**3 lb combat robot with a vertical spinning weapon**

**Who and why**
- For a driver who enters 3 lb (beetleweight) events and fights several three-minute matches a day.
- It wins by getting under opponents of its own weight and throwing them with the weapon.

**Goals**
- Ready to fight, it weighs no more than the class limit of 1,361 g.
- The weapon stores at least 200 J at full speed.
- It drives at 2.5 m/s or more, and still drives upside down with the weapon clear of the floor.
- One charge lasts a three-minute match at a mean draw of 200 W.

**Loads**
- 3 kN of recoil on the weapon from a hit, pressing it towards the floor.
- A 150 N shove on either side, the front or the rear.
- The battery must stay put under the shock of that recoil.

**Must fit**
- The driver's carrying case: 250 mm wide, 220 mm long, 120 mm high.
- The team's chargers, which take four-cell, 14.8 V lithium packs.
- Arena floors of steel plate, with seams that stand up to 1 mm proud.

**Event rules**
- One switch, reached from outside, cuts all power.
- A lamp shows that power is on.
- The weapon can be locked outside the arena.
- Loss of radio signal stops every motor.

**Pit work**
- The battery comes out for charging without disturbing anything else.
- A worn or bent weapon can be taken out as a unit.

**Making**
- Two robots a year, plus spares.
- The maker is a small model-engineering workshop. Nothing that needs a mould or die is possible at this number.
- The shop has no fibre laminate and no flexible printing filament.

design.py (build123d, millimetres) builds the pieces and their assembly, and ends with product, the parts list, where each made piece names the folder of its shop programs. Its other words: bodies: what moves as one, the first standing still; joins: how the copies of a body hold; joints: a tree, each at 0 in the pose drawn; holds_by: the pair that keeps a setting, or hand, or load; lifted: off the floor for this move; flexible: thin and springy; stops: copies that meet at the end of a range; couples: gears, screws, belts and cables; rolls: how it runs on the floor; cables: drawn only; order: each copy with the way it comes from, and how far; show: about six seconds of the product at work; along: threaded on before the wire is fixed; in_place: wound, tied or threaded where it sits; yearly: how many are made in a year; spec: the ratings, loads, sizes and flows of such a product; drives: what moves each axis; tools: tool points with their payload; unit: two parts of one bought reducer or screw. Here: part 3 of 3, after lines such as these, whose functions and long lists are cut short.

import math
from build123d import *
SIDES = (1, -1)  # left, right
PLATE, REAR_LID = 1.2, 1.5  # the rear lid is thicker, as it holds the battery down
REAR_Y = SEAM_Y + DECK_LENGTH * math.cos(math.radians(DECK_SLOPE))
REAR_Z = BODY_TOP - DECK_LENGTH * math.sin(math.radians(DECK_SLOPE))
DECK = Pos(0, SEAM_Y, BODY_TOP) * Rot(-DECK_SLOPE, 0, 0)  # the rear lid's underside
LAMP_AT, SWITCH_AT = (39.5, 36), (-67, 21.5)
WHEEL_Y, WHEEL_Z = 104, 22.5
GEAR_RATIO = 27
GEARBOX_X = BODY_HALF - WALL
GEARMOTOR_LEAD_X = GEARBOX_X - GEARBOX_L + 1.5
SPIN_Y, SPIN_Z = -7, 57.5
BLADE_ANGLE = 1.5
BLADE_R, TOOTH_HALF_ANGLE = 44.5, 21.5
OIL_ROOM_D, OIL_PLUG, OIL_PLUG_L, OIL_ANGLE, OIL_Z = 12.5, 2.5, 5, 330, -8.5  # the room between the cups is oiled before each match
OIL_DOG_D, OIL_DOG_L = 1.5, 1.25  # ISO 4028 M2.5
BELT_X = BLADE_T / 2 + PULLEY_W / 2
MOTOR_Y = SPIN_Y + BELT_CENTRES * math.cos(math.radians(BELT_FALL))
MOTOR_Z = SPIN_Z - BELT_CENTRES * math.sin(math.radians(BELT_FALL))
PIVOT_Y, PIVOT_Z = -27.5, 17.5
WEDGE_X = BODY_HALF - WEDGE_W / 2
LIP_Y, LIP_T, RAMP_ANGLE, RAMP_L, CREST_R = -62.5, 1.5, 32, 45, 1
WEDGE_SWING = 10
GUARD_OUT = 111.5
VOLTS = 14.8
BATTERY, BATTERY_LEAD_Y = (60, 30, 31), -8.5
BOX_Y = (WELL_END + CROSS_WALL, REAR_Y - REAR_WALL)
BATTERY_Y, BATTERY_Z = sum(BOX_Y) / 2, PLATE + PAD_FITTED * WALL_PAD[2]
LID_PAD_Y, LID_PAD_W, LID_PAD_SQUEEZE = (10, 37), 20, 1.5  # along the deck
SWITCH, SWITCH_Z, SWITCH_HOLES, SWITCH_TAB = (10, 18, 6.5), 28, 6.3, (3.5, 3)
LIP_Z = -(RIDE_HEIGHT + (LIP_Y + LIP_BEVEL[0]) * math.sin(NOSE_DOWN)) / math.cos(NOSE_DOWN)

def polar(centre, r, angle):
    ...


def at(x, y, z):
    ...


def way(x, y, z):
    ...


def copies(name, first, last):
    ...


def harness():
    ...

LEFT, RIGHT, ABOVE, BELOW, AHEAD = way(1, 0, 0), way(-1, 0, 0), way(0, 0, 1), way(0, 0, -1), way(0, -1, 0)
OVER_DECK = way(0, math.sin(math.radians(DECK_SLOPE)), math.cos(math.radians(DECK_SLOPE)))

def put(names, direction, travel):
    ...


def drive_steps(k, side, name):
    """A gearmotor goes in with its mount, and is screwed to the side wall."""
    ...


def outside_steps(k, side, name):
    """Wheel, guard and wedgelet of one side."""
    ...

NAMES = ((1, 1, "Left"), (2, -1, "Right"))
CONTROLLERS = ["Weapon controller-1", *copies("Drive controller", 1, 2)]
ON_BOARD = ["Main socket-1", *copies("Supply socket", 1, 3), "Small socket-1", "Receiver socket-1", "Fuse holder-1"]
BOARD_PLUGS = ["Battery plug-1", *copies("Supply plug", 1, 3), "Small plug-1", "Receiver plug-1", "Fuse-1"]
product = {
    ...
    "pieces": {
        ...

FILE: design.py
        "Oil plug": {"bought": f"set screw with dog point M{OIL_PLUG} x {OIL_PLUG_L}, ISO 4028, socket 1.3", "material": "alloy steel 45H", "finish": "blackened steel", "grams": 0.12,
                     "threads": [{"male": True, "d": OIL_PLUG, "pitch": 0.45, "from": [0, 0, 0], "to": [0, 0, OIL_DOG_L + OIL_PLUG / 8 - OIL_PLUG_L]}]},
        "Switch screw": {"bought": "TAPPING 2.2x9.5"},
    },

    "bodies": {
        "frame": ["Chassis-1"],
        "spinner": ["Blade-1", "Spinner hub-1", "Spinner pulley-1", *copies("Hub screw", 1, 4), *copies("Pulley washer", 1, 4), *copies("Hub nut", 1, 4), *copies("Needle cup", 1, 2), "Oil plug-1", *copies("Face washer", 1, 2)],
        "weapon rotor": ["Weapon motor bell-1", "Motor pulley-1", *copies("Bell screw", 1, 4)],
        **{f"{name.lower()} wheel": [f"{piece}-{k}" for piece in ("Gearmotor shaft", "Wheel hub", "Set screw", "Tyre", "Hub washer", "Circlip")] for k, _, name in NAMES},
        **{f"{name.lower()} rotor": [f"Gearmotor rotor-{k}"] for k, _, name in NAMES},
        **{f"{name.lower()} wedgelet": [f"Wedgelet-{k}"] for k, _, name in NAMES},
        "switch contact": ["Switch contact-1"],
    },
    "joins": [
        # the inserts are knurled and melted in
        *[[insert, "Chassis-1", "press"] for insert in copies("Insert", 1, 28)],
        *[[insert, "Bulkhead-1", "press"] for insert in copies("Insert", 29, 31)],
        *[[f"Insert-{first + 2 * k}", f"{name} motor mount-1", "press"] for k, _, name in NAMES for first in (30, 31, 34, 35)],
        *[[f"Needle cup-{k}", "Spinner hub-1", "press"] for k in (1, 2)],
        *[[f"Tyre-{k}", f"Wheel hub-{k}", "press"] for k in (1, 2)],
        *[[f"Circlip-{k}", f"Wheel hub-{k}", "snap"] for k in (1, 2)],
        # plugs and fuse are held by their sprung contacts, and pull out by hand
        *[[plug, "Receiver-1", "press"] for plug in copies("Servo plug", 1, 4)],
        *[[plug, socket, "press"] for plug, socket in zip(BOARD_PLUGS + copies("Phase plug", 1, 3), ON_BOARD + copies("Phase socket", 1, 3))],
        *[[socket, "Power board-1", "solder"] for socket in ON_BOARD],
        *[[f"Phase socket-{k}", controller, "solder"] for k, controller in enumerate(CONTROLLERS, 1)],
        ["Power lamp-1", "Chassis-1", "glue"],
        # threadlocker; the set, bell, motor, gearbox, upright, skid and plate screws have it too
        *[[f"Pivot nut-{k}", f"Pivot bolt-{k}", "glue"] for k in (1, 2)],
        # double-sided tape, which peels off for a change
        *[[copy, "Bottom plate-1", "glue"] for copy in (*CONTROLLERS, "Receiver-1", "Wall pad-1")],
        *[[pad, "Chassis-1", "glue"] for pad in copies("Wall pad", 2, 3)],
        *[[f"End pad-{k}", f"{name} motor mount-1", "glue"] for k, _, name in NAMES],
        *[[pad, "Rear lid-1", "glue"] for pad in copies("Battery pad", 1, 2)],
    ],
    "joints": [
        {"name": "spinner", "type": "hinge", "on": "frame", "moves": "spinner", "at": at(0, SPIN_Y, SPIN_Z), "axis": RIGHT},
        {"name": "weapon rotor", "type": "hinge", "on": "frame", "moves": "weapon rotor", "at": at(BELT_X, MOTOR_Y, MOTOR_Z), "axis": RIGHT},
        *[{"name": f"{name.lower()} wheel", "type": "hinge", "on": "frame", "moves": f"{name.lower()} wheel", "at": at(s * GEARBOX_X, WHEEL_Y, WHEEL_Z), "axis": LEFT} for _, s, name in NAMES],
        *[{"name": f"{name.lower()} rotor", "type": "hinge", "on": "frame", "moves": f"{name.lower()} rotor", "at": at(s * GEARMOTOR_LEAD_X, WHEEL_Y, WHEEL_Z), "axis": LEFT} for _, s, name in NAMES],
        # a wedgelet falls by its own weight until its lip lies on the floor, and seams in the floor lift it
        *[{"name": f"{name.lower()} wedgelet", "type": "hinge", "on": "frame", "moves": f"{name.lower()} wedgelet", "at": at(s * WEDGE_X, PIVOT_Y, PIVOT_Z), "axis": RIGHT,
           "range": [-WEDGE_SWING, WEDGE_SWING], "holds_by": "load", "lifted": True} for _, s, name in NAMES],
        {"name": "switch", "type": "screw", "on": "frame", "moves": "switch contact", "at": at(*SWITCH_AT, SWITCH_Z), "axis": ABOVE, "pitch": 0.7, "range": [0, 720]},
    ],
    "stops": [{"joint": f"{name.lower()} wedgelet", "at": s * WEDGE_SWING, "between": [f"Wedgelet-{k}", "Chassis-1"]} for k, _, name in NAMES for s in SIDES],
    "couples": [
        {"follows": "weapon rotor", "drive": "spinner", "between": ["Motor pulley-1", "Spinner pulley-1"], "belt": "Belt-1"},
        *[{"follows": f"{name.lower()} rotor", "drive": f"{name.lower()} wheel", "ratio": GEAR_RATIO, "between": [f"Gearmotor rotor-{k}", f"Gearmotor shaft-{k}"], "unit": True} for k, _, name in NAMES],
    ],
    "drives": [
        # 1480 rpm/V at 14.8 V through 1.29 : 1 is 17,000 rpm without load; 15 A and 31 A, less 2 A idle, 95% efficient
        {"joint": "spinner", "by": ["Weapon motor windings-1", "Weapon motor bell-1"], "rated": 0.10, "peak": 0.23, "speed": 101800, "brake": False},
        # 2100 rpm/V at 14.8 V through 27 : 1 is 1,150 rpm, or 3.25 m/s, without load; 4 A and 10 A, less 0.5 A idle, 80% efficient
        *[{"joint": f"{name.lower()} wheel", "by": [f"Gearmotor case-{k}", f"Gearmotor rotor-{k}"], "rated": 0.34, "peak": 0.93, "speed": 6900, "brake": False} for k, _, name in NAMES],
    ],
    "tools": [{"on": "Blade-1", "at": at(0, SPIN_Y - BLADE_R, SPIN_Z), "payload_kg": 0}],  # the tooth strikes, and carries nothing
    "rolls": {"along": [0, -1, 0], "wheels": [["left wheel", "Tyre-1"], ["right wheel", "Tyre-2"]]},
    "cables": harness(),
    "order": [
        {"put": ["Chassis-1"]},
        put(copies("Insert", 1, 4) + copies("Insert", 27, 28), ABOVE, 50),
        put(copies("Insert", 5, 8), OVER_DECK, 8),
        put(copies("Insert", 9, 18), BELOW, 8),
        put(copies("Insert", 19, 22), LEFT, 8),
        put(copies("Insert", 23, 26), RIGHT, 8),
        {"group": "motor", "steps": [
            {"put": ["Weapon motor base-1", "Weapon motor windings-1", "Weapon motor bell-1"]},
            put("Motor pulley-1", RIGHT, 32),
            put(copies("Bell screw", 1, 4), RIGHT, 10)]},
        {"group": "rotor", "steps": [
            {"put": ["Spinner hub-1"]},
            put(["Needle cup-1", "Needle rollers-1"], LEFT, 16),
            put(["Needle cup-2", "Needle rollers-2"], RIGHT, 16),
            put("Oil plug-1", way(0, *polar((0, 0), 1, OIL_ANGLE - BLADE_ANGLE)), 10),
            put("Blade-1", LEFT, 32),
            put("Spinner pulley-1", LEFT, 22),
            put(copies("Pulley washer", 1, 4), LEFT, 10),
            put(copies("Hub screw", 1, 4), LEFT, 50),
            put(copies("Hub nut", 1, 4), RIGHT, 10)]},
        # The weapon is stacked on its shaft on the bench, with both feet on a flat plate, and its belt is set there.
        {"group": "weapon", "steps": [
            {"put": ["Motor upright-1"]},
            put("Shaft-1", LEFT, 80),
            *[put(copy, RIGHT, 75) for copy in ("Thrust washer-1", "Race-1", "Bronze washer-1", "Face washer-1", "@rotor")],
            {"put": ["Belt-1"], "in_place": "wound"},  # it is endless, and is looped over the blade onto its pulley
            *[put(copy, RIGHT, 25) for copy in ("Face washer-2", "Bronze washer-2", "Thrust washer-2", "Plain upright-1", "Shaft washer-1", "Shaft nut-1")],
            put("@motor", RIGHT, 45),  # through the slack belt
            put(copies("Motor washer", 1, 4), LEFT, 6),
            put(copies("Motor screw", 1, 4), LEFT, 14),  # snug at first, and tight once the jack screw has stretched the belt
            put("Jack screw-1", ABOVE, 14)]},
        {"put": ["@weapon"], "path": [way(0, -5, 0), way(0, 0, 60)]},
        put(copies("Upright screw", 1, 3), LEFT, 55),
        put(copies("Upright screw", 4, 6), RIGHT, 55),
        {"group": "bulkhead", "steps": [{"put": ["Bulkhead-1"]}, put("Insert-29", ABOVE, 8), put(copies("Insert", 30, 31), BELOW, 8)]},
        *[step for names in NAMES for step in drive_steps(*names)],
        put("Bottom plate-1", BELOW, 10),
        put("@bulkhead", ABOVE, 55),
        put(copies("Plate screw", 14, 27), BELOW, 10),
        put(copies("Skid", 1, 4), BELOW, 10),
        put(copies("Skid screw", 1, 4), BELOW, 12),
        *[{"group": f"controller {k}", "steps": [{"put": [controller]}, put(f"Phase socket-{k}", ABOVE, 10)]} for k, controller in enumerate(CONTROLLERS, 1)],
        {"put": ["@controller 1"], "path": [way(0, 0, 5), way(2.5, 0, 0), way(0, 0, 45)]},
        {"put": ["@controller 2"], "path": [way(-1.5, 0, 0), way(0, 0, 50)]},
        {"put": ["@controller 3"], "path": [way(1.5, 0, 0), way(0, 0, 7), way(0, 45, 0), way(0, 0, 45)]},
        {"put": ["Receiver-1"], "path": [way(0, 0, 7), way(0, 30, 0), way(0, 0, 45)]},
        {"group": "board", "steps": [{"put": ["Power board-1"]}, put(ON_BOARD, ABOVE, 10)]},
        put("@board", ABOVE, 50),
        put(copies("Plate screw", 28, 29), ABOVE, 50),
        put("Power lamp-1", ABOVE, 20),
        {"put": ["Switch body-1", "Switch contact-1"], "path": [way(0, 0, 1), way(5, 0, 0), way(0, 0, 25)]},
        put(copies("Switch screw", 1, 2), ABOVE, 30),
        *[put(plug, ABOVE, 50) for plug in copies("Servo plug", 1, 4)],
        put(copies("Phase plug", 1, 2), ABOVE, 45),
        {"put": ["Phase plug-3"], "path": [way(0, 0, 8), way(0, 4, 0), way(0, 0, 35)]},
        put(BOARD_PLUGS[1:], ABOVE, 45),
        *[step for names in NAMES for step in outside_steps(*names)],
        put("Front lid-1", ABOVE, 65),
        put(copies("Plate screw", 1, 5), ABOVE, 10),
        *[put(pad, ABOVE, 50) for pad in (*copies("Wall pad", 1, 3), *copies("End pad", 1, 2))],
        put("Battery-1", ABOVE, 50),
        put("Battery plug-1", ABOVE, 35),
        {"group": "hatch", "steps": [{"put": ["Rear lid-1"]}, *[put(pad, tuple(-v for v in OVER_DECK), 20) for pad in copies("Battery pad", 1, 2)]]},
        put("@hatch", OVER_DECK, 20),
        put(copies("Plate screw", 6, 13), OVER_DECK, 10),
    ],
    "show": [
        {"move": {"spinner": 360}, "seconds": 1.2},
        {"move": {"spinner": 1800, "roll": 220}, "seconds": 1.8, "steady": True},
        {"move": {"spinner": 2520, "left wedgelet": WEDGE_SWING, "right wedgelet": WEDGE_SWING}, "seconds": 0.8, "steady": True},
        {"move": {"spinner": 3240, "left wedgelet": 0, "right wedgelet": 0}, "seconds": 0.8, "steady": True},
        {"move": {"spinner": 4320, "roll": 0}, "seconds": 1.6},
    ],
    # One charge lasts a three-minute match at a mean draw of 200 W.
    # The loads are estimates: a hit's recoil on the shaft; the pack's 100 g at that shock on cross wall, floor and lid; a shove on the rear wall and on each guard and wedgelet.
    "spec": {"grams": 1361, "volts": VOLTS, "watts": 200, "run_hours": 0.05, "loads": [
        {"on": "Shaft-1", "newtons": 3000, "way": BELOW, "at": at(0, SPIN_Y, SPIN_Z)},
        {"on": "Chassis-1", "newtons": 220, "way": AHEAD, "at": at(0, BOX_Y[0], BATTERY_Z + BATTERY[2] / 2)},
        {"on": "Bottom plate-1", "newtons": 220, "way": BELOW, "at": at(0, BATTERY_Y, PLATE)},
        {"on": "Rear lid-1", "newtons": 220, "way": OVER_DECK, "at": at(*(DECK * Pos(0, sum(LID_PAD_Y) / 2)).position)},
        {"on": "Chassis-1", "newtons": 150, "way": AHEAD, "at": at(0, REAR_Y, REAR_Z / 2)},
        *[{"on": f"{name} guard-1", "newtons": 150, "way": way(-s, 0, 0), "at": at(s * GUARD_OUT, WHEEL_Y, WHEEL_Z)} for _, s, name in NAMES],
        *[{"on": f"Wedgelet-{k}", "newtons": 150, "way": way(0, 1, 0), "at": at(s * WEDGE_X, LIP_Y, LIP_Z + LIP_T)} for k, s, _ in NAMES]]},
}
